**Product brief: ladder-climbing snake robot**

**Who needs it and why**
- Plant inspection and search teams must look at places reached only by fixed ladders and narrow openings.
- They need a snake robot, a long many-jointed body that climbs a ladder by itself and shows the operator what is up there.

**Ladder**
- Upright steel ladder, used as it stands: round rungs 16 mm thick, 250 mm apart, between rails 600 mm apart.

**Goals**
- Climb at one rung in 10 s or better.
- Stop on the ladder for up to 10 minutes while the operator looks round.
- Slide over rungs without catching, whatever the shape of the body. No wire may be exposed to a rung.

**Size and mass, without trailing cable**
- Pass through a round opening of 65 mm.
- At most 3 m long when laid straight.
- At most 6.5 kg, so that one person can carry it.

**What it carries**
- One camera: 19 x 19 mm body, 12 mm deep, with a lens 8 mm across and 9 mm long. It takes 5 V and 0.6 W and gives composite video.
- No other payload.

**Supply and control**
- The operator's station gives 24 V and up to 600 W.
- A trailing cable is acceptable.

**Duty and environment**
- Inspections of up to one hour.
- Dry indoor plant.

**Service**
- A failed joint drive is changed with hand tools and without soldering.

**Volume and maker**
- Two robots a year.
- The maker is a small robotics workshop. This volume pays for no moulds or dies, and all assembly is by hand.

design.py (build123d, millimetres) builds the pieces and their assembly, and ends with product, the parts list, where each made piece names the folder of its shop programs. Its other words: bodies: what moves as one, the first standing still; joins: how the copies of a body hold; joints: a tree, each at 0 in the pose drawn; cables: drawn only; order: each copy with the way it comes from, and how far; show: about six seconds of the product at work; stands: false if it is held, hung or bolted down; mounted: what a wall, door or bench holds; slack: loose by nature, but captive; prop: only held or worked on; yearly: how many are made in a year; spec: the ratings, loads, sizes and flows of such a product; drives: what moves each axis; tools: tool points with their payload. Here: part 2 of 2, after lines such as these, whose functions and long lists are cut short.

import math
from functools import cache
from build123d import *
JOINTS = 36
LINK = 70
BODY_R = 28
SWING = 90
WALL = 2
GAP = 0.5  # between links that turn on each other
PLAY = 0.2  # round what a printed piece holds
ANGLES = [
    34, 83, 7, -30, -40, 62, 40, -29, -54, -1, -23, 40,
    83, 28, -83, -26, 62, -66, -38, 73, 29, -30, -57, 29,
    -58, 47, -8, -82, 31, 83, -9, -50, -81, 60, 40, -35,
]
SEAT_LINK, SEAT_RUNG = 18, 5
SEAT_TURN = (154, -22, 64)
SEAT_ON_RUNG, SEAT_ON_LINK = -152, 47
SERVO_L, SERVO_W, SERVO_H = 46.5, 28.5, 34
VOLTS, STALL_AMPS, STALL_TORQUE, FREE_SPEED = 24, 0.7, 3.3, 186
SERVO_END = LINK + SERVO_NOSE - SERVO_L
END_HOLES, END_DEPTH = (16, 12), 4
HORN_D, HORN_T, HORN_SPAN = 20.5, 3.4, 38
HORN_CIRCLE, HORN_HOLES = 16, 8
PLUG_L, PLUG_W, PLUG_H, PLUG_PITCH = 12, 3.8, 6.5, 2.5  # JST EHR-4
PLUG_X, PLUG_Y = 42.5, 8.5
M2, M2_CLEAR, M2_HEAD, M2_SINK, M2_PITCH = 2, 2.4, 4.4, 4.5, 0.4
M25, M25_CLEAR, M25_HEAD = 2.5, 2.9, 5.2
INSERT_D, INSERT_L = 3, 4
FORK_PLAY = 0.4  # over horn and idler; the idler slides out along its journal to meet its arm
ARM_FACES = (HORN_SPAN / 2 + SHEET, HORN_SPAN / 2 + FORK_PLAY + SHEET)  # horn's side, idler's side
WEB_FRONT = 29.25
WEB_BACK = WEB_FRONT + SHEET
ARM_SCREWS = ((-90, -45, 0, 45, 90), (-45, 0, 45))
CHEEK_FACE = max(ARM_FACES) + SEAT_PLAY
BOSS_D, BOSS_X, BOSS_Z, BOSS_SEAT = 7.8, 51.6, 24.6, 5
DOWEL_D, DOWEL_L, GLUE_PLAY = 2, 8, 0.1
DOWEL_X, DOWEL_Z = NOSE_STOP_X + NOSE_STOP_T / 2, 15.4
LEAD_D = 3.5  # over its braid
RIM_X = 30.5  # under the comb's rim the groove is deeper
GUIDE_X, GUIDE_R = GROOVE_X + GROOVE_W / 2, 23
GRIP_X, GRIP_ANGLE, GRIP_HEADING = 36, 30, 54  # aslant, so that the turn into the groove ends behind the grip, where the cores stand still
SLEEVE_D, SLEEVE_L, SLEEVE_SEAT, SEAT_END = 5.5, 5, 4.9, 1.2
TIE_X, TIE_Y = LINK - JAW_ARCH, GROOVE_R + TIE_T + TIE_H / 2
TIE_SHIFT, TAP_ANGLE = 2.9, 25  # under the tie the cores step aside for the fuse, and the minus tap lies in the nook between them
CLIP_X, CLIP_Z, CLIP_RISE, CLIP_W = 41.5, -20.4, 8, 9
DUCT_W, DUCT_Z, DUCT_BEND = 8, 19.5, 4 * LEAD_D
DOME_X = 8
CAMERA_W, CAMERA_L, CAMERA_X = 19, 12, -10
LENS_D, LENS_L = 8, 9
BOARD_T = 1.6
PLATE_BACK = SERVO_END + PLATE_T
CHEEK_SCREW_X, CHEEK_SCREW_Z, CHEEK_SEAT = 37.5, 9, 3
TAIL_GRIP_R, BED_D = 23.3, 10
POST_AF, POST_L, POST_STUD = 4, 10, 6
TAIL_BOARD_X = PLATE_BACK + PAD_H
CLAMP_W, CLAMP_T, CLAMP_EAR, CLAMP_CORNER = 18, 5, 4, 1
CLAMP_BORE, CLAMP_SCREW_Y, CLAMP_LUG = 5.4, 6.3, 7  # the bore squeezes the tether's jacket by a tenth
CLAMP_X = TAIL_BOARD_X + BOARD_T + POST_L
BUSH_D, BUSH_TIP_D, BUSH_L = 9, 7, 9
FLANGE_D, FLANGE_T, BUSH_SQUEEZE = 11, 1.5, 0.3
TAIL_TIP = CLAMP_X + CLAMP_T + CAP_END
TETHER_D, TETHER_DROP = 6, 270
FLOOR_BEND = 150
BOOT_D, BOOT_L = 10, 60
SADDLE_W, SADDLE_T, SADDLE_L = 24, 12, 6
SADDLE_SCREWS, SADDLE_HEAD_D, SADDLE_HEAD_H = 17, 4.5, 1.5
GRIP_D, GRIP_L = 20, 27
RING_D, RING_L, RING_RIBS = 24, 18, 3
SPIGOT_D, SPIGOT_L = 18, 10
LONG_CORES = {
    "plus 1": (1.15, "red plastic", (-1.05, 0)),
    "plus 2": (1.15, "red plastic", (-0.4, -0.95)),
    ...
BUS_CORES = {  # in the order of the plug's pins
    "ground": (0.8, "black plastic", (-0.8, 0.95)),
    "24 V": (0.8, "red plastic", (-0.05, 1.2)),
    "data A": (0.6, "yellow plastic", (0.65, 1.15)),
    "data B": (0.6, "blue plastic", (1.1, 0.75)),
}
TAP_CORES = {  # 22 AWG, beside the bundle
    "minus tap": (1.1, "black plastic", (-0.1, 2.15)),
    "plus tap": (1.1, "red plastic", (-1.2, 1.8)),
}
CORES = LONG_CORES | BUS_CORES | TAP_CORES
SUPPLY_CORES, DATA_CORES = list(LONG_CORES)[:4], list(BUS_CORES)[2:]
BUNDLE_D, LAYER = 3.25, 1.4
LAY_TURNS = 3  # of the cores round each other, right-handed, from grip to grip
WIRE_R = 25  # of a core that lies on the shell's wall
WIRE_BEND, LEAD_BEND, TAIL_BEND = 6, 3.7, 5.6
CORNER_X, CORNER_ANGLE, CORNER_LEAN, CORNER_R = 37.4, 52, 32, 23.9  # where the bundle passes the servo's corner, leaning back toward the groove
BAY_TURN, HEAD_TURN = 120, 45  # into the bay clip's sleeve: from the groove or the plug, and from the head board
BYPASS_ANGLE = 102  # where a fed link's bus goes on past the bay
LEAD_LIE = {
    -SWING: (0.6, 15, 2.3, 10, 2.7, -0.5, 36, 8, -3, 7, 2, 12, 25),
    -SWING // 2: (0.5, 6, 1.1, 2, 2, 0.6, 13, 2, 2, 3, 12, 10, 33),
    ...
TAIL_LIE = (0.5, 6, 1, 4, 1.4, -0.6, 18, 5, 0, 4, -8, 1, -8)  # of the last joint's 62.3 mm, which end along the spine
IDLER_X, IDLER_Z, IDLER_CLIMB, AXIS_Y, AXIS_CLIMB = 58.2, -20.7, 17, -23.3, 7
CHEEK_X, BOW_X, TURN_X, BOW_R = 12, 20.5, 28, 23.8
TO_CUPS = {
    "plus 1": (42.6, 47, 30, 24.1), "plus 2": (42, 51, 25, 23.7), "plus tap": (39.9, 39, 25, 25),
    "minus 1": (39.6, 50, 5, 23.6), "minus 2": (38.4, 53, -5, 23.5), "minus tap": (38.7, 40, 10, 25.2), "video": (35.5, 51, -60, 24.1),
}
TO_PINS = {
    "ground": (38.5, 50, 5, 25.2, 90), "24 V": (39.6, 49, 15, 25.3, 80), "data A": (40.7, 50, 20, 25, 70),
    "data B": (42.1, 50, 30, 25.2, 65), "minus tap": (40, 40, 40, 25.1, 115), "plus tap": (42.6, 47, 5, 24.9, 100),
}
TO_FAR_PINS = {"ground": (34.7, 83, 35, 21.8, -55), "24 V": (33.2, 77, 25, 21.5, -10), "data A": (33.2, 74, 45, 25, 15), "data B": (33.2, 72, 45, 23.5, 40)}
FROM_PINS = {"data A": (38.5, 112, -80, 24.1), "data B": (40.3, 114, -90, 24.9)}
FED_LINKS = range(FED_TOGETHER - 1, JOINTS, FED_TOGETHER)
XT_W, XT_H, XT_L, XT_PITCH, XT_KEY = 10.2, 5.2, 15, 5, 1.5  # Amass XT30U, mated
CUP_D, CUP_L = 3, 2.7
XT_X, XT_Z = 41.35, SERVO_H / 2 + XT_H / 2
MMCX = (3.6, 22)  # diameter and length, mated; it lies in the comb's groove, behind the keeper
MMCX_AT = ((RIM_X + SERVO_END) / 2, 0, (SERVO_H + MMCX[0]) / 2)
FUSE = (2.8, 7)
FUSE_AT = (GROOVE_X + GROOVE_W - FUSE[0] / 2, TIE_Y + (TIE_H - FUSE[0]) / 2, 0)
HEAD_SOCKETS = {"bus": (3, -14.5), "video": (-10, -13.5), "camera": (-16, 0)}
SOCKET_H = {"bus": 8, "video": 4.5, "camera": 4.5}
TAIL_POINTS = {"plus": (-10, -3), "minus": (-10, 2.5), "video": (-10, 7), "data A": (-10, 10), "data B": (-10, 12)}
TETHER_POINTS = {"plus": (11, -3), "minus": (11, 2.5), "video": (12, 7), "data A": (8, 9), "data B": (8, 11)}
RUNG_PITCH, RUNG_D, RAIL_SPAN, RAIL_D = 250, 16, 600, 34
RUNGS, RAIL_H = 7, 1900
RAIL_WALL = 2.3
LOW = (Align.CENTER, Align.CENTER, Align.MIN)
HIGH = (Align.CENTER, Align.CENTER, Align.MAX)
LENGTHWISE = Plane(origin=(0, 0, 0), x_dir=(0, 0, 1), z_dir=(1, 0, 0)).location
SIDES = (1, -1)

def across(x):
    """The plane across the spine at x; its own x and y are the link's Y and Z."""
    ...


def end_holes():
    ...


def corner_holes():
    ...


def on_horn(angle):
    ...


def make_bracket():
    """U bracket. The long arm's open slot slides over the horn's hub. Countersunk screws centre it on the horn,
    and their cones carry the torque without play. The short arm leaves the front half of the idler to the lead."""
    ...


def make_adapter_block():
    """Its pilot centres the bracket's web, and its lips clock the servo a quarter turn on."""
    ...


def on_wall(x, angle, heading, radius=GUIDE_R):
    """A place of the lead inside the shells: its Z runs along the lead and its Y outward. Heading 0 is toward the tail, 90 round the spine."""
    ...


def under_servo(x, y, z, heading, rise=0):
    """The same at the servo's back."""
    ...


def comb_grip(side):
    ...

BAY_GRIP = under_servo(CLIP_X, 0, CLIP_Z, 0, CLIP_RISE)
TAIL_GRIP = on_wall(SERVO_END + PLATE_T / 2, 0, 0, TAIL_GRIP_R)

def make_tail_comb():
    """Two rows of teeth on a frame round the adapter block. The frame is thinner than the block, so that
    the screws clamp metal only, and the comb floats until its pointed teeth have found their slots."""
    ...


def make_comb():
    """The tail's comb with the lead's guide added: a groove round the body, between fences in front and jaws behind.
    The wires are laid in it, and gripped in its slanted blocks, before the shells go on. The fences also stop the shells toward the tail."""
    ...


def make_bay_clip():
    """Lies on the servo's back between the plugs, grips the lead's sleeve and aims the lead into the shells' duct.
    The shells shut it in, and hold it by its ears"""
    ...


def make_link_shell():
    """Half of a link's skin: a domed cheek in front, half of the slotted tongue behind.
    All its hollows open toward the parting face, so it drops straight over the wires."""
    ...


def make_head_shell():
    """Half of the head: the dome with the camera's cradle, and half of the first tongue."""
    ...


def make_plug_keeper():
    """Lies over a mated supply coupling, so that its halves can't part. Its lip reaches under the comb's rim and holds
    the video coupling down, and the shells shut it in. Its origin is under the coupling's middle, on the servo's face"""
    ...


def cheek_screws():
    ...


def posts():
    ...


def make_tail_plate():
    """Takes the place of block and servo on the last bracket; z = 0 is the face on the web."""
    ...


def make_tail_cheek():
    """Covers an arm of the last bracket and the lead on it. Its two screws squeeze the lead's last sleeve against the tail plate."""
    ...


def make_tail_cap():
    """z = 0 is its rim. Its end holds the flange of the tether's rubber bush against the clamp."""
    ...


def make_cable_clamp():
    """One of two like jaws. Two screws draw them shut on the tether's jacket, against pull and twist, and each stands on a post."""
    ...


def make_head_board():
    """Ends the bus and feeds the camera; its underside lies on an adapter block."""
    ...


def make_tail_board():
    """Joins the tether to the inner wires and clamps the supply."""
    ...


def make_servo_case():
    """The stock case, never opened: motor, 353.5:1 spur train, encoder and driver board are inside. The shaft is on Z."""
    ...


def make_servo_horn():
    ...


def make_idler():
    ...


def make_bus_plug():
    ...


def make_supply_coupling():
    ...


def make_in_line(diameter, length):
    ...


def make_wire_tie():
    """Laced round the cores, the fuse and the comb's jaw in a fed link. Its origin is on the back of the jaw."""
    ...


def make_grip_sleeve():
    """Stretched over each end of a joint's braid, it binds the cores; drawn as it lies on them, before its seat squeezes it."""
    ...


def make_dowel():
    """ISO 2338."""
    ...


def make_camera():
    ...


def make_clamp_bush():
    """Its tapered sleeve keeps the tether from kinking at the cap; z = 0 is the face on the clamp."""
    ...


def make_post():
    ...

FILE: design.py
def connector_half():
    """Boot, saddle clamp and grip of either half; z = 0 is where the cable enters."""
    with BuildPart(mode=Mode.PRIVATE) as half:
        Cone(BOOT_D / 2, TETHER_D / 2 + GAP, BOOT_L, align=HIGH)
        with BuildSketch(Plane.XY.offset(-BOOT_L)):
            RectangleRounded(SADDLE_W, SADDLE_T, WALL)
        extrude(amount=-SADDLE_L)
        with BuildSketch(Plane.XZ.offset(SADDLE_T / 2)):
            with Locations((0, -BOOT_L - SADDLE_L / 2)), GridLocations(SADDLE_SCREWS, 0, 2, 1):
                Circle(SADDLE_HEAD_D / 2)
        extrude(amount=SADDLE_HEAD_H)
        with Locations((0, 0, -BOOT_L - SADDLE_L)):
            Cylinder(GRIP_D / 2, GRIP_L, align=HIGH)
    return half.part


def make_tether_plug():
    neck = BOOT_L + SADDLE_L + GRIP_L
    with BuildPart() as plug:
        add(connector_half())
        with Locations((0, 0, -neck)):
            Cylinder(RING_D / 2 - GAP, RING_L, align=HIGH)
        with Locations(*[(0, 0, -neck - (k + 0.5) * RING_L / RING_RIBS) for k in range(RING_RIBS)]):
            Cylinder(RING_D / 2, RING_L / RING_RIBS - WALL)
        with Locations((0, 0, -neck - RING_L)):
            Cylinder(SPIGOT_D / 2, SPIGOT_L, align=LOW, mode=Mode.SUBTRACT)
    return plug.part


def make_tether_socket():
    with BuildPart() as socket:
        add(connector_half())
        with Locations((0, 0, -BOOT_L - SADDLE_L - GRIP_L)):
            Cylinder(SPIGOT_D / 2, SPIGOT_L, align=HIGH)
    return socket.part


def make_cap_screw(d, length, head_d, key):
    """ISO 4762."""
    with BuildPart() as screw:
        Cylinder(head_d / 2, d, align=LOW)
        Cylinder(d / 2, length, align=HIGH)
        with BuildSketch(Plane.XY.offset(d)):
            RegularPolygon(key / 2, 6, major_radius=False)
        extrude(amount=-d / 2, mode=Mode.SUBTRACT)
    return screw.part


def make_sunk_screw(length, key=1.3):
    """ISO 10642, M2."""
    with BuildPart() as screw:
        Cylinder(M2 / 2, length, align=HIGH)
        Cone(M2 / 2, M2_SINK / 2, (M2_SINK - M2) / 2, align=HIGH)
        with BuildSketch():
            RegularPolygon(key / 2, 6, major_radius=False)
        extrude(amount=-M2 / 2, mode=Mode.SUBTRACT)
    return screw.part


def make_button_screw(length, head_d=4.7, head_h=1.4, key=1.5):
    """ISO 7380, M2.5."""
    with BuildPart() as screw:
        with BuildSketch(Plane.XZ):
            with BuildLine():
                Polyline((key * 0.7, head_h), (0, head_h), (0, -length), (M25 / 2, -length), (M25 / 2, 0), (head_d / 2, 0), (head_d / 2, PLAY))
                RadiusArc((head_d / 2, PLAY), (key * 0.7, head_h), -head_d / 2)
            make_face()
        revolve(axis=Axis.Z)
        with BuildSketch(Plane.XY.offset(head_h)):
            RegularPolygon(key / 2, 6, major_radius=False)
        extrude(amount=-1, mode=Mode.SUBTRACT)
    return screw.part


def make_insert():
    with BuildPart() as insert:
        Cylinder(INSERT_D / 2, INSERT_L, align=HIGH)
        Hole(M2 / 2)
    return insert.part


def make_ladder():
    with BuildPart() as ladder:
        with Locations(*[(0, 0, RUNG_PITCH * (k + 1)) for k in range(RUNGS)]):
            Cylinder(RUNG_D / 2, RAIL_SPAN, rotation=(0, 90, 0))
        with GridLocations(RAIL_SPAN, 0, 2, 1):
            Cylinder(RAIL_D / 2, RAIL_H, align=LOW)
            Cylinder(RAIL_D / 2 - RAIL_WALL, RAIL_H, align=LOW, mode=Mode.SUBTRACT)
    return ladder.part


# ---------------------------------------------------------------- pose


def link_frames():
    """Link 0 is the head, link 36 the tail. Each lies a quarter turn round the spine from the one before."""
    turn = Rot(*SEAT_TURN)
    spine = Plane(turn).x_dir
    lift = spine.cross(Vector(1, 0, 0)).normalized()
    rung = Vector(SEAT_ON_RUNG, 0, SEAT_RUNG * RUNG_PITCH)
    frames = {SEAT_LINK: Pos(rung + lift * math.copysign(BODY_R + RUNG_D / 2, lift.Z) - spine * SEAT_ON_LINK) * turn}
    steps = [Pos(LINK, 0, 0) * Rot(0, 0, angle) * Rot(90, 0, 0) for angle in ANGLES]
    for k in range(SEAT_LINK, JOINTS):
        frames[k + 1] = frames[k] * steps[k]
    for k in range(SEAT_LINK, 0, -1):
        frames[k - 1] = frames[k] * steps[k - 1].inverse()
    return [frames[k] for k in range(JOINTS + 1)]


FRAMES = link_frames()
HEAD, TAIL = FRAMES[0], FRAMES[JOINTS]
TONGUES, FORKS, MIDDLES = FRAMES[:-1], FRAMES[1:], FRAMES[1:-1]
HALVES = [Rot(0, 0, 0), Rot(180, 0, 0)]
ARMS = [Rot(-90, 0, 0), Rot(90, 0, 0)]  # horn's side, idler's side


def point(k, *at):
    return list((FRAMES[k] * Pos(*at)).position)


def way(k, *along):
    return list(Vector(point(k, *Vector(along).normalized())) - FRAMES[k].position)


def facing_tail(x):
    return across(x).location


def facing_head(x):
    return across(x).location * Rot(0, 180, 0)


def on_half(x, y, z):
    """A screw's place in the half on the +Y side, with its head outward."""
    return Pos(x, y, z) * ARMS[0]


def turn_side(k):
    """The lead leaves link k's cheek toward the servo's back (1), or in a fed link toward the coupling on its front (-1)."""
    return -1 if k in FED_LINKS else 1


def grips(k):
    """The two ends of the lead's free length across joint k."""
    return [FRAMES[k - 1] * BAY_GRIP, FRAMES[k] * (comb_grip(turn_side(k)) if k < JOINTS else TAIL_GRIP)]


JAWS = [TAIL * half * facing_tail(CLAMP_X) for half in HALVES]
BUSH_X = CLAMP_X + CLAMP_T
TETHER_TOP = Vector(point(JOINTS, TAIL_TIP, 0, 0))
PLUG_TOP = TETHER_TOP - Vector(0, 0, TETHER_DROP)
SOCKET_END = PLUG_TOP - Vector(0, 0, 2 * (BOOT_L + SADDLE_L + GRIP_L) + RING_L)

if __name__ == "__main__":
    case, horn, idler, plug = make_servo_case(), make_servo_horn(), make_idler(), make_bus_plug()
    bracket, block, comb = make_bracket(), make_adapter_block(), make_comb()
    shell, head_shell, cheek = make_link_shell(), make_head_shell(), make_tail_cheek()
    arm_screw = make_sunk_screw(5)
    clamp_screw = shell_screw = make_cap_screw(M2, 8, 3.8, 1.5)
    corner_screw, web_screw, cap_screw = make_button_screw(5), make_button_screw(8), make_button_screw(12)
    insert, post, jaw = make_insert(), make_post(), make_cable_clamp()
    coupling, keeper, mmcx, fuse = make_supply_coupling(), make_plug_keeper(), make_in_line(*MMCX), make_in_line(*FUSE)
    clip, sleeve, tie, dowel = make_bay_clip(), make_grip_sleeve(), make_wire_tie(), make_dowel()
    boss_places = [(f * half, BOSS_X) for f in TONGUES for half in HALVES] + [(HEAD * half, DOME_X) for half in HALVES]
    assembly = Compound(children=[
        *[f * Pos(LINK, 0, 0) * case for f in TONGUES],  # Servo case
        *[f * ARMS[0] * horn for f in FORKS],  # Servo horn
        *[f * ARMS[1] * Pos(0, 0, FORK_PLAY) * idler for f in FORKS],  # Idler
        *[f * bracket for f in FORKS],  # Bracket
        *[f * facing_tail(WEB_BACK) * block for f in TONGUES],  # Adapter block
        *[f * comb for f in MIDDLES],  # Comb
        *[f * clip for f in TONGUES],  # Bay clip
        *[at * sleeve for k in range(1, JOINTS + 1) for at in grips(k)],  # Grip sleeve
        *[f * half * shell for f in MIDDLES for half in HALVES],  # Link shell
        *[f * Pos(PLUG_X, side * PLUG_Y, -SERVO_H / 2) * plug for f in TONGUES for side in SIDES],  # Bus plug
        *[FRAMES[k] * Pos(XT_X, 0, XT_Z) * coupling for k in FED_LINKS],  # Supply coupling
        *[FRAMES[k] * Pos(XT_X, 0, SERVO_H / 2) * keeper for k in FED_LINKS],  # Plug keeper
        *[FRAMES[k] * Pos(*FUSE_AT) * fuse for k in FED_LINKS],  # Branch fuse
        *[FRAMES[k] * Pos(*MMCX_AT) * Rot(90, 0, 0) * mmcx for k in FED_LINKS],  # Video coupling
        *[FRAMES[k] * Pos(TIE_X, TIE_Y, 0) * tie for k in FED_LINKS],  # Wire tie
        *[f * ARMS[arm] * Pos(*on_horn(a), ARM_FACES[arm]) * arm_screw for f in FORKS for arm in (0, 1) for a in ARM_SCREWS[arm]],  # Arm screw
        *[f * facing_head(WEB_FRONT) * Pos(*at) * web_screw for f in FORKS for at in end_holes()],  # Web screw
        *[f * facing_head(WEB_FRONT) * Pos(*at) * corner_screw for f in FORKS for at in corner_holes()],  # Corner screw
        *[f * on_half(x, BOSS_SEAT, BOSS_Z) * shell_screw for f, x in boss_places],  # Shell screw
        *[f * on_half(x, 0, -BOSS_Z) * Rot(180, 0, 0) * insert for f, x in boss_places],  # Insert
        *[f * half * on_half(DOWEL_X, -DOWEL_L / 2, -DOWEL_Z) * dowel for f in TONGUES for half in HALVES],  # Dowel
        *[HEAD * half * head_shell for half in HALVES],  # Head shell
        HEAD * facing_head(WEB_BACK) * make_head_board(),  # Head board-1
        *[HEAD * facing_head(WEB_BACK - BOARD_T) * Pos(*at) * web_screw for at in end_holes()],  # Board screw
        HEAD * facing_tail(CAMERA_X) * make_camera(),  # Camera-1
        TAIL * make_tail_comb(),  # Tail comb-1
        TAIL * facing_tail(WEB_BACK) * make_tail_plate(),  # Tail plate-1
        *[TAIL * half * cheek for half in HALVES],  # Tail cheek
        *[TAIL * half * on_half(x, CHEEK_FACE + CHEEK_SEAT, z) * web_screw for half in HALVES for x, z in cheek_screws()],  # Cheek screw
        TAIL * facing_tail(TAIL_BOARD_X) * make_tail_board(),  # Tail board-1
        *[TAIL * facing_tail(TAIL_BOARD_X + BOARD_T) * Pos(*at) * post for at in posts()],  # Post
        *[f * jaw for f in JAWS],  # Cable clamp
        *[f * on_half(CLAMP_SCREW_Y, CLAMP_EAR, CLAMP_T / 2) * clamp_screw for f in JAWS],  # Clamp screw
        TAIL * facing_tail(BUSH_X) * make_clamp_bush(),  # Clamp bush-1

        TAIL * facing_tail(PLATE_BACK + PLAY) * make_tail_cap(),  # Tail cap-1
        *[TAIL * facing_tail(TAIL_TIP) * Pos(*at) * cap_screw for at in posts()],  # Cap screw
        Pos(PLUG_TOP) * make_tether_plug(),  # Tether plug-1
        Pos(SOCKET_END) * Rot(0, 180, 0) * make_tether_socket(),  # Tether socket-1
        Pos(0, 0, 0) * make_ladder(),  # Ladder-1
    ])


# ---------------------------------------------------------------- links and their copies


def link_name(k):
    return {0: "head", JOINTS: "tail"}.get(k, f"link {k}")


def joint_name(k):
    return f"{'pitch' if k % 2 else 'yaw'} {k}"


def copies(piece, k, each=1):
    """The k-th set of a piece, counted from 1."""
    return [f"{piece}-{(k - 1) * each + n + 1}" for n in range(each)]


def shells(k):
    return copies("Link shell", k, 2) if k else copies("Head shell", 1, 2)


def shell_fixings(piece, k):
    """Screws or inserts of link k, one list for each half; the head has a second pair in its dome."""
    sets = [k + 1] if k else [1, JOINTS + 1]
    return [[copies(piece, n, 2)[half] for n in sets] for half in (0, 1)]


def feed_pieces(k):
    """What lies in a fed link, in the order in which it goes in."""
    if k not in FED_LINKS:
        return []
    return [f"{piece}-{FED_LINKS.index(k) + 1}" for piece in ("Video coupling", "Supply coupling", "Plug keeper", "Branch fuse", "Wire tie")]


def comb_of(k):
    return f"Comb-{k}" if k < JOINTS else "Tail comb-1"


def sleeves(k):
    """Those of joint k: in the bay clip ahead of it, and in the comb behind it."""
    return copies("Grip sleeve", k, 2)


def arm_screws(k):
    """One list for each arm."""
    names = copies("Arm screw", k, sum(map(len, ARM_SCREWS)))
    return names[:len(ARM_SCREWS[0])], names[len(ARM_SCREWS[0]):]


def link_copies(k):
    names = feed_pieces(k)
    if k > 0:
        names += [comb_of(k), sleeves(k)[1], *sum(arm_screws(k), [])]
        for piece, each in (("Servo horn", 1), ("Idler", 1), ("Bracket", 1), ("Web screw", 4), ("Corner screw", 4)):
            names += copies(piece, k, each)
    if k < JOINTS:
        for piece, each in (("Servo case", 1), ("Adapter block", 1), ("Bus plug", 2), ("Bay clip", 1), ("Dowel", 2)):
            names += copies(piece, k + 1, each)
        names += sleeves(k + 1)[:1] + shells(k) + sum(shell_fixings("Shell screw", k) + shell_fixings("Insert", k), [])
    if k == 0:
        names += ["Head board-1", "Camera-1", *copies("Board screw", 1, 4)]
    if k == JOINTS:
        names += ["Tail plate-1", "Tail board-1", "Clamp bush-1", "Tail cap-1", *copies("Cable clamp", 1, 2), *copies("Clamp screw", 1, 2)]
        names += copies("Post", 1, 2) + copies("Tail cheek", 1, 2) + copies("Cheek screw", 1, 4) + copies("Cap screw", 1, 2)
    return names


def joint(k):
    """Hinge k, hung from the side of the still link."""
    near, far, sign = (k - 1, k, 1) if k > SEAT_LINK else (k, k - 1, -1)
    return {"name": joint_name(k), "type": "hinge", "on": link_name(near), "moves": link_name(far),
            "at": point(k, 0, 0, 0), "axis": way(k, 0, sign, 0), "range": [-SWING - ANGLES[k - 1], SWING - ANGLES[k - 1]]}


# ---------------------------------------------------------------- wiring


# The lead stays outside the servo. As a round bundle in a loose PTFE braid it lies on the servo's back, in a duct of the shells,
# climbs over the idler's rim under the next link's cheek, and crosses the joint's axis there, past the end of the bracket's short arm.
# A rubber sleeve grips it at each end, in the bay clip and in the next link's comb, so no bend or pull reaches a crimp or a cup.
# Between them it sways freely in wide curves, in the duct and under the cheek, which take up the length that a swing sets free.
# There the cores are laid up in three turns, so that each passes from the inside of a bend to its outside and none is
# drawn through a grip; they slide on each other in their braid. Filler cords stand in for the cores that a joint lacks.


def via(k, at, along):
    return [link_name(k), point(k, *at), way(k, *along)]


def cable(core, through):
    return {"d": CORES[core][0], "finish": CORES[core][1], "through": through}


def pole(core):
    return core if core in BUS_CORES else core.split()[0]


def pin_x(core):
    return PLUG_X + PLUG_PITCH * (list(TAP_CORES if core in TAP_CORES else BUS_CORES).index(core) - 1.5)


def laid(k, core, *places):
    """A core's points where the bundle passes these places of link k; without a core, the places themselves."""
    planes = [Plane(FRAMES[k] * place * Pos(*CORES[core][2] if core else (0, 0))) for place in places]
    return [[link_name(k), list(plane.origin), list(plane.z_dir)] for plane in planes]


def rolled(places):
    """The same links and places, each turned about the lead so that its twist is spread evenly."""
    planes, run, twist = [Plane(FRAMES[k] * place) for k, place in places], [0], [0]
    for a, b in zip(planes, planes[1:]):
        chord, carried = b.origin - a.origin, a.x_dir
        for old, new in ((a.z_dir, chord.normalized()), (chord.normalized(), b.z_dir)):
            carried -= (old + new) * (carried.dot(new) / (1 + old.dot(new)))
        run.append(run[-1] + chord.length)
        twist.append(twist[-1] - math.degrees(math.atan2(carried.dot(b.y_dir), carried.dot(b.x_dir))))
    return [(k, place * Rot(0, 0, twist[-1] * r / run[-1] - t)) for (k, place), r, t in zip(places, run, twist)]


@cache
def free_length(k):
    """From the bay clip through the duct, over servo k's idler, and under the next link's cheek to the grip there."""
    side, step = turn_side(k), SWING // 2
    bent = side * ANGLES[k - 1]
    below = min(bent // step * step, step)
    lie = [a + (b - a) * (bent - below) / step for a, b in zip(LEAD_LIE[below], LEAD_LIE[below + step])]
    sway, sway_heading, offset, veer, x, z, heading, cheek_angle, cheek_heading, bow, bow_heading, turn, turn_heading = lie if k < JOINTS else TAIL_LIE
    ahead = [BAY_GRIP * Pos(0, 0, SLEEVE_L / 2), under_servo(BOSS_X, side * sway, -DUCT_Z, side * sway_heading),
             under_servo(IDLER_X, side * offset, IDLER_Z, side * veer, -IDLER_CLIMB)]
    behind = [Pos(x, AXIS_Y, side * z) * Rot(0, side * heading, 0) * Rot(0, 0, -AXIS_CLIMB) * LENGTHWISE,
              on_wall(CHEEK_X, side * cheek_angle, side * cheek_heading, BOW_R), on_wall(BOW_X, side * bow, side * bow_heading, BOW_R),
              on_wall(TURN_X, side * turn, side * turn_heading, BOW_R), FRAMES[k].inverse() * grips(k)[1] * Pos(0, 0, -SLEEVE_L / 2)]
    return rolled([(k - 1, place) for place in ahead] + [(k, place) for place in behind])


@cache
def lead_planes(k):
    """Links and planes across the free length: at each of its places, and in the middle of each bend between them."""
    ends = [(n, Plane(FRAMES[n] * place)) for n, place in free_length(k)]
    planes = ends[:1]
    for (_, a), (n, b) in zip(ends, ends[1:]):
        chord = b.origin - a.origin
        middle = a.origin + chord / 2 + (a.z_dir - b.z_dir) * chord.length / 8
        along = chord.normalized() * 6 - a.z_dir - b.z_dir
        planes += [(n, Plane(origin=middle, x_dir=(a.y_dir + b.y_dir).cross(along), z_dir=along)), (n, b)]
    return planes


def laid_up(k, core):
    """A core's helix along the free length. Its turns count from the middle of one sleeve to the middle of the other."""
    planes, run, through = lead_planes(k), [SLEEVE_L / 2], []
    for (_, a), (_, b) in zip(planes, planes[1:]):
        run.append(run[-1] + (b.origin - a.origin).length)
    rate = 360 * LAY_TURNS / (run[-1] + SLEEVE_L / 2)
    for (n, plane), r in zip(planes, run):
        at = plane.from_local_coords(Vector(CORES[core][2]).rotate(Axis.Z, rate * r))
        along = plane.z_dir + plane.z_dir.cross(at - plane.origin) * math.radians(rate)
        through.append([link_name(n), list(at), list(along.normalized())])
    return through


def through_joint(k, core=None):
    """The free length, and the sleeves at its ends."""
    places = free_length(k)
    free = laid_up(k, core) if core else [laid(n, None, place)[0] for n, place in places]
    return laid(k - 1, core, places[0][1] * Pos(0, 0, -SLEEVE_L)) + free + laid(k, core, places[-1][1] * Pos(0, 0, SLEEVE_L))


def braid(k):
    return {"d": LEAD_D, "finish": "black plastic", "through": through_joint(k)}


def round_corner(angle, side, onward=1):
    """On the way from a seat to the groove (1), or from the groove to a seat (-1)."""
    return on_wall(CORNER_X, angle, side * (90 + onward * CORNER_LEAN), CORNER_R)


def midway(k, side, x, angle, lean, radius):
    """A single core that runs round the spine toward that side."""
    return laid(k, None, on_wall(x, angle, side * (90 - lean), radius))


def before_bay(side, radius, turn=BAY_TURN):
    """The start of the turn into the bay clip's sleeve, from the idler's side (1) or the horn's (-1)."""
    return BAY_GRIP * Pos(side * radius, 0, -SLEEVE_L / 2) * Rot(0, -side * turn, 0) * Pos(-side * radius, 0, 0)


def into_bay(k, core, side=1):
    """Along the floor of the comb's groove, under its rim, to the middle of the servo's back."""
    return laid(k, core, round_corner(90 - side * (90 - CORNER_ANGLE), side), before_bay(side, WIRE_BEND) * Pos(0, -LAYER, 0))


def horn_side(k, core):
    """Down the groove on the horn's side of a fed link, and through the tie in its middle."""
    upper, lower = ([on_wall(GRIP_X, 180 + side * GRIP_ANGLE, -90 - side * (90 - GRIP_HEADING)) * Pos(0, 0, end * SLEEVE_L / 2)
                     for end in (-1, 1)] for side in SIDES)
    if core in TAP_CORES:
        x, y, _ = Vector(FUSE_AT) - Vector(0 if pole(core) == "plus" else FUSE[0] + CORES[core][0], 0).rotate(Axis.Z, -TAP_ANGLE) / 2
        middle = [via(k, (x, y, side * FUSE[1] / 2), (0, 0, -1)) for side in SIDES]
    else:
        middle = laid(k, core, *[Pos(0, 0, side * (FUSE[1] / 2 - GAP)) * on_wall(GUIDE_X - TIE_SHIFT, 180, -90, TIE_Y) for side in SIDES])
    return laid(k, core, *upper) + middle + laid(k, core, *lower)


def cup(core):
    """Where a supply core or a tap lies in its solder cup, along the spine and above the servo."""
    x = XT_X + (XT_PITCH if pole(core) == "plus" else -XT_PITCH) / 2
    if core in TAP_CORES:
        return x, XT_Z - LAYER / 2
    return x + (LAYER if core.endswith("1") else -LAYER) / 2, XT_Z + LAYER / 3


def at_coupling(k, core, side):
    """Between the groove and the end of a core's coupling on that side, in the direction of +Y."""
    (x, z), y = (MMCX_AT[::2], MMCX[1] / 2) if core == "video" else (cup(core), XT_L / 2 + CUP_L)
    corner_x, angle, lean, radius = TO_CUPS[core]
    corner = midway(k, -1, corner_x, -90 - side * (90 - angle), -side * lean, radius)
    return [via(k, (x, side * y, z), (0, 1, 0)), *corner][::side]


def solder_point(points, core):
    y, z = points[pole(core)]
    return (y, z + (GAP if core.endswith("2") else -GAP)) if core in SUPPLY_CORES else (y, z)


def onto_tail_board(core):
    """From the last sleeve past the board's edge, and over in a half turn."""
    (u, v), (y, z), top = CORES[core][2], solder_point(TAIL_POINTS, core), TAIL_BOARD_X + BOARD_T
    start, end = Vector(top - LAYER, -TAIL_GRIP_R - v, u), Vector(top, y, z)
    over, rise = (end - start).normalized() * (TAIL_BEND + v), Vector(TAIL_BEND + v, 0, 0)
    return [via(JOINTS, start, (1, 0, 0)), via(JOINTS, start + rise + over, over), via(JOINTS, end + rise - over, over), via(JOINTS, end, (-1, 0, 0))]


def from_head_board(socket, shift=0):
    """Out of its socket and round the board's edge."""
    (u, v), x = HEAD_SOCKETS[socket], WEB_BACK - BOARD_T - SOCKET_H[socket]
    y = shift - u
    z = -math.sqrt((WIRE_R - GAP) ** 2 - y * y)
    return [via(0, (x, y, v), (-1, 0, 0)), via(0, (x + (z - v) / 2, y, (v + z) / 2), (0, 0, -1)),
            via(0, (x, y, z), (1, 0, 0)), via(0, (WEB_BACK, y, z), (1, 0, 0))]


def section(core, first):
    """A long core from the head or from a coupling, to the next coupling or to the tail board."""
    last = min([k for k in FED_LINKS if k > first] + [JOINTS])
    if first:
        through = at_coupling(first, core, 1) + horn_side(first, core) + into_bay(first, core, -1)
    else:
        through = from_head_board(core)[:-1] + laid(0, core, before_bay(-1, WIRE_BEND, HEAD_TURN))
    for k in range(first + 1, last):
        through += through_joint(k, core) + into_bay(k, core)
    return cable(core, through + through_joint(last, core) + (at_coupling(last, core, -1) if last < JOINTS else onto_tail_board(core)))


def into_plug(k, core, side, heading):
    """The last bend, up into the core's pin in the plug on that side."""
    along = Vector(1, 0, 0).rotate(Axis.Z, heading)
    pin = Vector(pin_x(core), side * PLUG_Y, -SERVO_H / 2)
    return [via(k, pin - (along + Vector(0, 0, 1)) * LEAD_BEND, along), via(k, pin, (0, 0, 1))]


def off_to_plug(k, core, side):
    """Out of the groove behind a jaw, and over the servo's corner to the plug on that side."""
    x, angle, lean, radius, heading = TO_PINS[core]
    return midway(k, -side, x, 90 + side * (90 - angle), lean, radius) + into_plug(k, core, side, -side * heading)


def bus_lead(k, core):
    """From servo k's second socket into the bundle, and across joint k to the next servo's first."""
    through = [via(k - 1, (pin_x(core), PLUG_Y, -SERVO_H / 2), (0, 0, -1))]
    if core in FROM_PINS:
        through += midway(k - 1, -1, *FROM_PINS[core])
    through += laid(k - 1, core, before_bay(-1, LEAD_BEND + GAP)) + through_joint(k, core)
    if k == JOINTS:
        return cable(core, through + onto_tail_board(core))
    if k not in FED_LINKS:
        return cable(core, through + off_to_plug(k, core, -1))
    # in a fed link it stays in the groove, the long way round
    over, under = (on_wall(RIM_X + BUNDLE_D / 2, angle, -90, CORNER_R) for angle in (-90, BYPASS_ANGLE))
    through += laid(k, core, round_corner(-CORNER_ANGLE, -1), over, round_corner(CORNER_ANGLE - 180, -1, -1))
    through += horn_side(k, core) + laid(k, core, round_corner(180 - CORNER_ANGLE, -1), under)
    *place, heading = TO_FAR_PINS[core]
    return cable(core, through + midway(k, -1, *place) + into_plug(k, core, -1, heading))


def head_lead(core):
    """From the head board, past the bay clip, to the first servo."""
    pin = Vector(pin_x(core), -PLUG_Y, -SERVO_H / 2)
    past_clip = [via(0, (CLIP_X - SLEEVE_L, pin_x(core) - pin_x("data B") - CLIP_W / 2 - GAP, pin.Z - WIRE_BEND - LAYER), (2, -1, 0))] if core in DATA_CORES else []
    return cable(core, from_head_board("bus", pin.X - PLUG_X)[:-1 if past_clip else None] + past_clip + [via(0, pin, (0, 0, 1))])


def taps(k):
    """From the supply coupling's cups to the supply pins of the servo's second plug, the plus through its fuse."""
    minus, plus = (at_coupling(k, core, 1) + horn_side(k, core) + off_to_plug(k, core, 1) for core in TAP_CORES)
    return [cable("minus tap", minus), cable("plus tap", plus[:5]), cable("plus tap", plus[5:])]


def tether_core(core):
    """It leaves the clamped jacket in a slack double bend."""
    (z, y), (end_y, end_z) = CORES[core][2], solder_point(TETHER_POINTS, core)
    start, end = Vector(CLAMP_X, -y, z), Vector(TAIL_BOARD_X + BOARD_T, end_y, end_z)
    return cable(core, [via(JOINTS, start, (-1, 0, 0)), via(JOINTS, (start + end) / 2, (0, end_y + y, end_z - z)), via(JOINTS, end, (-1, 0, 0))])


def tether(through):
    """Its jacket is of tough polyurethane, as it can rub on a rung."""
    return {"d": TETHER_D, "finish": "#3c3a3a plastic", "through": through}


def wiring():
    down = [0, 0, -1]
    on_floor = [SOCKET_END.X, SOCKET_END.Y - FLOOR_BEND, TETHER_D / 2]
    camera_u, camera_v = HEAD_SOCKETS["camera"]
    return [
        *[braid(k) for k in range(1, JOINTS + 1)],
        *[section(core, k) for k in FED_LINKS for core in LONG_CORES],
        *[tap for k in FED_LINKS for tap in taps(k)],
        # where the taps take a plug's supply pins, its lead is the data pair alone
        *[bus_lead(k, core) for k in range(1, JOINTS + 1) for core in (DATA_CORES if k - 1 in FED_LINKS else BUS_CORES)],
        *[head_lead(core) for core in BUS_CORES],
        section("video", 0),
        *[cable(core, [via(0, (CAMERA_X + CAMERA_L, 0, n * LAYER), (1, 0, 0)),
                       via(0, (WEB_BACK - BOARD_T - SOCKET_H["camera"], -camera_u, camera_v + n * LAYER), (1, 0, 0))])
          for n, core in ((1, "24 V"), (0, "ground"), (-1, "video"))],
        *[tether_core(core) for core in (*LONG_CORES, *DATA_CORES)],
        tether([via(JOINTS, (CLAMP_X, 0, 0), (1, 0, 0)), via(JOINTS, (BUSH_X + FLANGE_T + BUSH_L, 0, 0), (1, 0, 0)), ["connector", list(PLUG_TOP), down]]),
        tether([["connector", list(SOCKET_END), down], [link_name(SEAT_LINK), on_floor, [0, -1, 0]]]),
    ]


# ---------------------------------------------------------------- order of assembly


def put(names, k, along, travel):
    return {"put": names, "from": way(k, *along), "travel": travel}


def bring(names, k, *moves):
    """Straight moves in link k's frame, from the piece's place outward."""
    return {"put": names, "path": [[length * c for c in way(k, *along)] for along, length in moves]}


# Each harness section of four joints comes finished and tested, with its braids and sleeves strung on it.
# The lead is threaded through nothing: the shells close round it, it is laid over the idler once the arm is screwed on,
# and its sleeves are pressed into their seats, all in sight.
# Where the body doubles back, a module or a shell comes in from the side that is free.
MODULE_SIDE = {17: 1, 19: -1, 30: 1, 31: -1, 32: -1}
SHELL_WAY = {(0, 0): (0, 1, 0), (0, 1): (0, -1, 0), (19, 1): (0, -2, -3), (31, 1): (3, -1, 0), (32, 0): (0, 1, 0), (32, 1): (0, -1, 0)}


def press_in(k, end, travel):
    """A sleeve of joint k goes into its seat through the open side."""
    return {"put": [sleeves(k)[end]], "from": list(Plane(grips(k)[end]).y_dir), "travel": travel}


def servo_steps(k):
    """Servo k + 1, which lies in link k, with its plugs, clip, idler and adapter block."""
    n = k + 1
    return [
        put(copies("Servo case", n) + copies("Servo horn", n), k, (1, 0, 0), 10),
        put(copies("Bus plug", n, 2), k, (0, 0, -1), 10),
        put(copies("Bay clip", n), k, (0, 0, -1), 10),
        press_in(n, 0, 11),
        put(copies("Idler", n), k, (0, 0, -1), 10),
        put(copies("Adapter block", n), k, (-1, 0, 0), 10),
    ]


def fork_steps(k, carrier):
    """Module k is built aside, slid over the horn and idler ahead of it, and screwed to both."""
    module = carrier + [
        put([comb_of(k)], k, (-1, 0, 0), 10),
        put(copies("Bracket", k), k, (-1, 0, 0), 25),
        put(copies("Web screw", k, 4) + copies("Corner screw", k, 4), k, (-1, 0, 0), 12),
    ]
    return [
        {"group": f"module {k}", "steps": module},
        bring([f"@module {k}"], k, ((1, 0, 0), 16), ((0, 0, MODULE_SIDE[k]) if k in MODULE_SIDE else (1, 0, 0), 120)),
        *[put(names, k, (0, side, 0), 10) for names, side in zip(arm_screws(k), SIDES)],
        press_in(k, 1, 6),
    ]


def feed_steps(k):
    video, supply, keeper, fuse, tie = feed_pieces(k)
    return [
        {"group": keeper.lower(), "steps": [{"put": [supply]}, put([keeper], k, (0, 0, 1), 10)]},
        *[bring([name], k, ((1, 0, 0), 5), ((0, 0, 1), 10)) for name in (video, f"@{keeper.lower()}")],
        put([fuse], k, (0, 1, 0), 10),
        {"put": [tie], "in_place": "tied"},
    ]


def shell_steps(k, between=()):
    steps = []
    for half, side in enumerate(SIDES):
        name, inside = shells(k)[half], [*shell_fixings("Insert", k)[half], copies("Dowel", k + 1, 2)[half]]
        steps.append({"group": name.lower(), "steps": [{"put": [name]}, put(inside, k, (0, -side, 0), 6)]})
        onward = SHELL_WAY.get((k, half), (1, 0, 0))
        steps += [bring([f"@{name.lower()}"], k, ((0, side, 0), 17), (onward, 120)), *(between if half == 0 else ())]
    return steps + [put(shell_fixings("Shell screw", k)[half], k, (0, side, 0), 24) for half, side in enumerate(SIDES)]


def order():
    steps = servo_steps(0) + [put(["Head board-1"], 0, (-1, 0, 0), 10), put(copies("Board screw", 1, 4), 0, (-1, 0, 0), 12)]
    steps += shell_steps(0, [put(["Camera-1"], 0, (0, -1, 0), 24)])
    for k in range(1, JOINTS):
        steps += fork_steps(k, servo_steps(k)) + (feed_steps(k) if k in FED_LINKS else []) + shell_steps(k)
    steps += fork_steps(JOINTS, [{"put": ["Tail plate-1"]}])
    for half, side in enumerate(SIDES):
        steps += [put(copies("Tail cheek", half + 1), JOINTS, (0, side, 0), 12), put(copies("Cheek screw", half + 1, 2), JOINTS, (0, side, 0), 12)]
    steps.append({"group": "clamp", "steps": [
        {"put": ["Cable clamp-1"]}, put(["Cable clamp-2"], JOINTS, (0, 0, -1), 10),
        *[put(copies("Clamp screw", half + 1), JOINTS, (0, 0, side), 12) for half, side in enumerate(SIDES)]]})
    for names in (["Tail board-1"], copies("Post", 1, 2), ["@clamp"], ["Clamp bush-1"], ["Tail cap-1"], copies("Cap screw", 1, 2)):
        steps.append(put(names, JOINTS, (1, 0, 0), 25))
    return [
        {"put": ["Ladder-1"]},
        {"group": "robot", "steps": steps},
        # here it is passed between the rungs and swung down onto them
        {"put": ["@robot"], "turn": {"at": [0, -220, 1100], "axis": [8, -11, -17], "angle": 39},
         "path": [[0, 20, 0], [0, -20, 70], [0, -190, 90], [0, -100, 0]]},
        {"put": ["Tether plug-1"], "from": [0, -1, 0], "travel": 30},
        {"put": ["Tether socket-1"], "from": [0, 0, -1], "travel": 15},
    ]


# The reach for the next rung, as angles from straight: the upper loop pays out, the head rises behind the ladder,
# passes the rung with 25 mm to spare and hooks over it, while the lower loop swings up as a counterweight.
# The body lies on three rungs throughout, and the link on the middle one keeps its place without being held.
CLIMB = [
    [38, 82, 16, -11, -30, 60, 41, -38, -50, 7, -23, 52, 83, 19, -82, -24, 69, -72,
     -48, 69, 18, -34, -71, 16, -45, 42, -3, -82, 38, 82, -16, -47, -83, 57, 43, -32],
    [45, 83, 16, 12, -17, 56, 51, -43, -40, 16, -17, 62, 83, 13, -83, -17, 73, -72,
     -56, 63, 14, -37, -75, 16, -51, 43, -9, -82, 31, 82, -14, -45, -81, 55, 45, -31],
    [50, 74, 8, 32, -17, 61, 51, -38, -39, 30, -8, 65, 82, 1, -82, -16, 79, -72,
     -55, 64, 15, -37, -73, 16, -50, 44, -13, -82, 27, 80, -19, -47, -83, 53, 45, -32],
    [53, 62, -5, 50, -21, 66, 47, -37, -35, 36, -2, 70, 83, -2, -79, -13, 82, -72,
     -55, 66, 14, -34, -75, 17, -51, 41, -17, -83, 27, 79, -23, -47, -83, 52, 45, -33],
    [56, 49, -15, 69, -11, 83, 42, -31, -35, 35, -9, 58, 82, -7, -73, -14, 81, -72,
     -55, 65, 15, -34, -74, 18, -50, 41, -23, -83, 24, 77, -28, -47, -83, 51, 43, -33],
    [58, 41, -36, 83, 17, 71, 38, -30, -39, 51, -10, 60, 79, -5, -76, -11, 78, -72,
     -55, 66, 15, -31, -75, 20, -52, 39, -26, -83, 22, 78, -30, -44, -82, 49, 46, -33],
    [60, 36, -38, 70, 37, 60, 36, -25, -44, 54, -11, 63, 80, -2, -75, -6, 77, -73,
     -55, 62, 16, -38, -71, 20, -47, 43, -30, -81, 22, 78, -34, -42, -83, 46, 47, -32],
    [62, 29, -33, 55, 52, 59, 39, -24, -39, 56, -11, 68, 75, 1, -78, 1, 74, -72,
     -55, 59, 18, -41, -68, 22, -43, 45, -36, -81, 16, 77, -41, -42, -83, 42, 48, -31],
    [65, 18, -31, 44, 55, 50, 37, -26, -39, 50, -9, 67, 73, 2, -80, 4, 71, -72,
     -55, 58, 19, -42, -66, 22, -43, 47, -43, -78, 18, 78, -44, -39, -83, 44, 44, -31],
    [66, 2, -29, 38, 55, 38, 45, -31, -35, 53, -5, 74, 81, 2, -68, 7, 80, -73,
     -55, 58, 19, -42, -66, 23, -37, 49, -43, -75, 17, 78, -47, -43, -78, 40, 44, -33],
    [73, -15, -30, 30, 60, 26, 44, -41, -29, 52, 0, 69, 79, -2, -67, 0, 82, -70,
     -54, 57, 20, -43, -64, 25, -32, 51, -45, -72, 18, 79, -48, -41, -77, 39, 41, -33],
    [81, -30, -39, 29, 46, 19, 29, -25, -18, 49, 18, 70, 80, 1, -72, 4, 76, -73,
     -54, 57, 21, -41, -64, 27, -32, 50, -53, -71, 17, 80, -53, -38, -74, 37, 41, -32],
    [83, -46, -60, 24, 39, 15, 28, -26, -19, 48, 18, 68, 82, 0, -70, 3, 77, -73,
     -54, 57, 20, -42, -64, 29, -24, 50, -53, -69, 19, 78, -56, -37, -74, 35, 40, -32],
]


def climb():
    return [{"move": {joint_name(k + 1): angle - ANGLES[k] for k, angle in enumerate(pose)}, "seconds": 0.5, "steady": True} for pose in CLIMB]


def tapped(d, pitch, start, end, male=False):
    return {"male": male, "d": d, "pitch": pitch, "from": list(start), "to": list(end)}


HORN_THREADS = [tapped(M2, M2_PITCH, (*on_horn(a), HORN_SPAN / 2), (*on_horn(a), HORN_SPAN / 2 - HORN_T)) for a in range(0, 360, 360 // HORN_HOLES)]
CASE_THREADS = [tapped(M25, 0.45, (SERVO_END - LINK, y, z), (SERVO_END - LINK + END_DEPTH, y, z)) for y, z in end_holes()]
POST_THREADS = [tapped(M25, 0.45, (0, 0, 0), (0, 0, -POST_STUD), True), tapped(M25, 0.45, (0, 0, POST_L), (0, 0, POST_L - POST_STUD))]
SERVO = "bus servo Dynamixel XH430-V350-R, 24 V 0.7 A, RS-485, 353.5:1, absolute encoder"
CONNECTOR = "circular in-line connector pair, 2 x 30 A + 4 signal pins, locking ring"
SKIN = {"material": "ABS", "finish": "#343230 plastic"}
STRONG_SKIN = {**SKIN, "material": "PC"}  # for the hoods, whose free rims may have to bear the robot

product = {
    "name": "Ladder-climbing snake robot",
    "yearly": 2,
    "pieces": {
        "Link shell": {"folder": "link_shell", **STRONG_SKIN},
        "Comb": {"folder": "comb", **SKIN},
        "Tail comb": {"folder": "tail_comb", **SKIN},
        "Bay clip": {"folder": "bay_clip", **SKIN},
        "Head shell": {"folder": "head_shell", **STRONG_SKIN},
        "Tail cheek": {"folder": "tail_cheek", **STRONG_SKIN},
        "Tail cap": {"folder": "tail_cap", **SKIN},
        "Plug keeper": {"folder": "plug_keeper", **SKIN},
        "Bracket": {"folder": "bracket", "material": "aluminium 5052-H32", "finish": "aluminium"},
        "Adapter block": {"folder": "adapter_block", "material": "aluminium 6061-T6", "finish": "aluminium"},
        "Tail plate": {"folder": "tail_plate", "material": "aluminium 6061-T6", "finish": "aluminium"},
        "Cable clamp": {"folder": "cable_clamp", "material": "aluminium 6061-T6", "finish": "aluminium",
                        "threads": [tapped(M2, M2_PITCH, (-CLAMP_SCREW_Y, 0, CLAMP_T / 2), (-CLAMP_SCREW_Y, CLAMP_EAR, CLAMP_T / 2))]},
        "Head board": {"folder": "head_board", "material": "FR4", "finish": "green plastic"},
        "Tail board": {"folder": "tail_board", "material": "FR4", "finish": "green plastic"},
        "Servo case": {"bought": SERVO, "material": "aluminium", "finish": "black paint", "grams": 78, "threads": CASE_THREADS},
        "Servo horn": {"bought": SERVO, "material": "aluminium", "finish": "aluminium", "grams": 4, "threads": HORN_THREADS},
        "Idler": {"bought": "hollow idler HN12-I101", "material": "aluminium", "finish": "aluminium", "grams": 3, "threads": HORN_THREADS},
        "Bus plug": {"bought": "JST EHR-4 plug, 3 A", "material": "PA6", "finish": "white plastic", "grams": 0.4},
        "Supply coupling": {"bought": "Amass XT30U keyed two-pole connector pair, 15 A, 30 A peak", "material": "PA6", "finish": "yellow plastic", "grams": 2},
        "Branch fuse": {"bought": "axial fuse Littelfuse PICO II 251, 3 A very fast, sleeved", "material": "PA6", "finish": "green plastic", "grams": 0.3},
        "Video coupling": {"bought": "MMCX in-line connector pair for 0.81 mm coax", "material": "brass", "finish": "brass", "grams": 1.2},
        "Wire tie": {"bought": "waxed nylon lacing cord, two turns", "material": "PA6", "finish": "black plastic"},
        "Grip sleeve": {"bought": "chloroprene binding sleeve for 3.5 mm cable, 1 mm wall, 5 long", "material": "rubber CR", "finish": "black rubber"},
        "Camera": {"bought": "19 mm board camera, 5 V 0.6 W, composite video", "material": "ABS", "finish": "black plastic", "grams": 8},
        "Clamp bush": {"bought": "flanged bend-relief grommet for 6 mm cable", "material": "rubber EPDM", "finish": "black rubber"},
        "Post": {"bought": "hexagon spacer M2.5 x 10, male-female", "material": "brass", "finish": "brass", "grams": 1.2, "threads": POST_THREADS},
        "Tether plug": {"bought": CONNECTOR, "material": "zinc", "finish": "#3a3836 paint", "grams": 45},
        "Tether socket": {"bought": CONNECTOR, "material": "zinc", "finish": "#3a3836 paint", "grams": 40},
        "Arm screw": {"bought": "ISO10642 M2x5"},
        "Clamp screw": {"bought": "ISO4762 M2x8"},
        "Shell screw": {"bought": "ISO4762 M2x8", "finish": "blackened steel"},
        "Web screw": {"bought": "ISO7380 M2.5x8"},
        "Corner screw": {"bought": "ISO7380 M2.5x5"},
        "Board screw": {"bought": "ISO7380 M2.5x8"},
        "Cheek screw": {"bought": "ISO7380 M2.5x8", "finish": "stainless steel"},
        "Cap screw": {"bought": "ISO7380 M2.5x12", "finish": "stainless steel"},
        "Insert": {"bought": "INSERT M2x4"},
        "Dowel": {"bought": "ISO2338 2x8"},
        "Ladder": {"bought": "fixed steel ladder, 600 wide, rungs at 250", "material": "mild steel S235", "finish": "#7d7670 paint", "prop": True},
    },
    "bodies": {
        # nothing fastens the robot to the ladder: it lies free on three rungs. The link that rests on the middle one stands still with it
        link_name(SEAT_LINK): link_copies(SEAT_LINK) + ["Ladder-1"],
        **{link_name(k): link_copies(k) for k in range(JOINTS + 1) if k != SEAT_LINK},
        "connector": ["Tether plug-1", "Tether socket-1"],
    },

    "joins": [
        # the inserts are melted in
        *[[name, shells(k)[half], "press"] for k in range(JOINTS) for half in (0, 1) for name in shell_fixings("Insert", k)[half]],
        *[[name, half, "glue"] for k in range(JOINTS) for name, half in zip(copies("Dowel", k + 1, 2), shells(k))],
        *[[feed_pieces(k)[-1], comb_of(k), "tie"] for k in FED_LINKS],
        # the plugs are pushed home by hand and held by a friction latch
        *[[name, f"Servo case-{k}", "press"] for k in range(1, JOINTS + 1) for name in copies("Bus plug", k, 2)],
    ],
    "joints": [
        *[joint(k) for k in (*range(SEAT_LINK, 0, -1), *range(SEAT_LINK + 1, JOINTS + 1))],
        {"name": "tether", "type": "ball", "on": "tail", "moves": "connector", "at": list(TETHER_TOP), "axis": [0, 0, -1], "slack": True},
    ],
    # Peak is the servo's stall torque, and rated its maker's guide of a fifth of that: 0.14 A, and 1.5 W of heat in a link.
    # On the rungs, at friction 0.3 to 1, the worst joint holds 0.75 to 1.2; the reach for the next rung takes 0.64 rms, and
    # up to 1.9 for moments. Held out from one link without the rungs, the body is too heavy: its free level reach is
    # three links rated, seven at peak.
    "drives": [
        {"joint": joint_name(k), "by": copies("Servo case", k) + copies("Servo horn", k), "rated": round(STALL_TORQUE / 5, 2), "peak": STALL_TORQUE, "speed": FREE_SPEED}
        for k in range(1, JOINTS + 1)
    ],
    # it carries nothing but its camera
    "tools": [{"on": "Camera-1", "at": point(0, CAMERA_X - LENS_L, 0, 0), "payload_kg": 0}],
    # Rails
    #   24 V: 1.3 A at rest, 6 A at rated torque, 25 A for the seconds that all servos may stall. From the
    #     600 W supply beside the operator, through its 15 A slow fuse, the latching stop button, the tether and
    #     the tail board (surge diode, 10 uF) into the supply cores, two 20 AWG of fine strand in ETFE for each pole,
    #     with keyed couplings. Each of nine 22 AWG taps has its own 3 A fuse, and feeds its own servo and the three
    #     ahead of it: 0.7 A at rated torque, 2.8 A at most.
    #   5 V, 0.12 A: from the fused, isolated converter on the head board, which takes 24 V from the first servo.
    # Drivers, inputs and their cables
    #   Motors 1 to 36: the bridge on each servo's own board, 0.7 A; bus lead with keyed 3 A plugs.
    #   Encoders, current, voltage and temperature: that board's controller; RS-485 pair in the same lead,
    #     on through the tail board and the tether to the USB adapter, and ended by 120 ohms in the head.
    #   Camera: three-wire lead to the head board; coaxial lead to the tail board and the tether. Its screen
    #     meets the motors' return nowhere.
    #   Stop button: at the supply, in the 24 V line; it cuts all drives. They have no brake, so the gamepad's stop,
    #     which holds the pose under power, is the one for the ladder. Supply, button and computer are left out
    "cables": wiring(),
    "order": order(),
    "show": climb(),
    "stands": False,
    "mounted": ["Ladder-1"],
    # 36 modules of 160 g, and an estimated 200 g for end pieces and connector pair; without the ladder
    "spec": {"grams": 5960, "volts": VOLTS, "watts": 600},
}
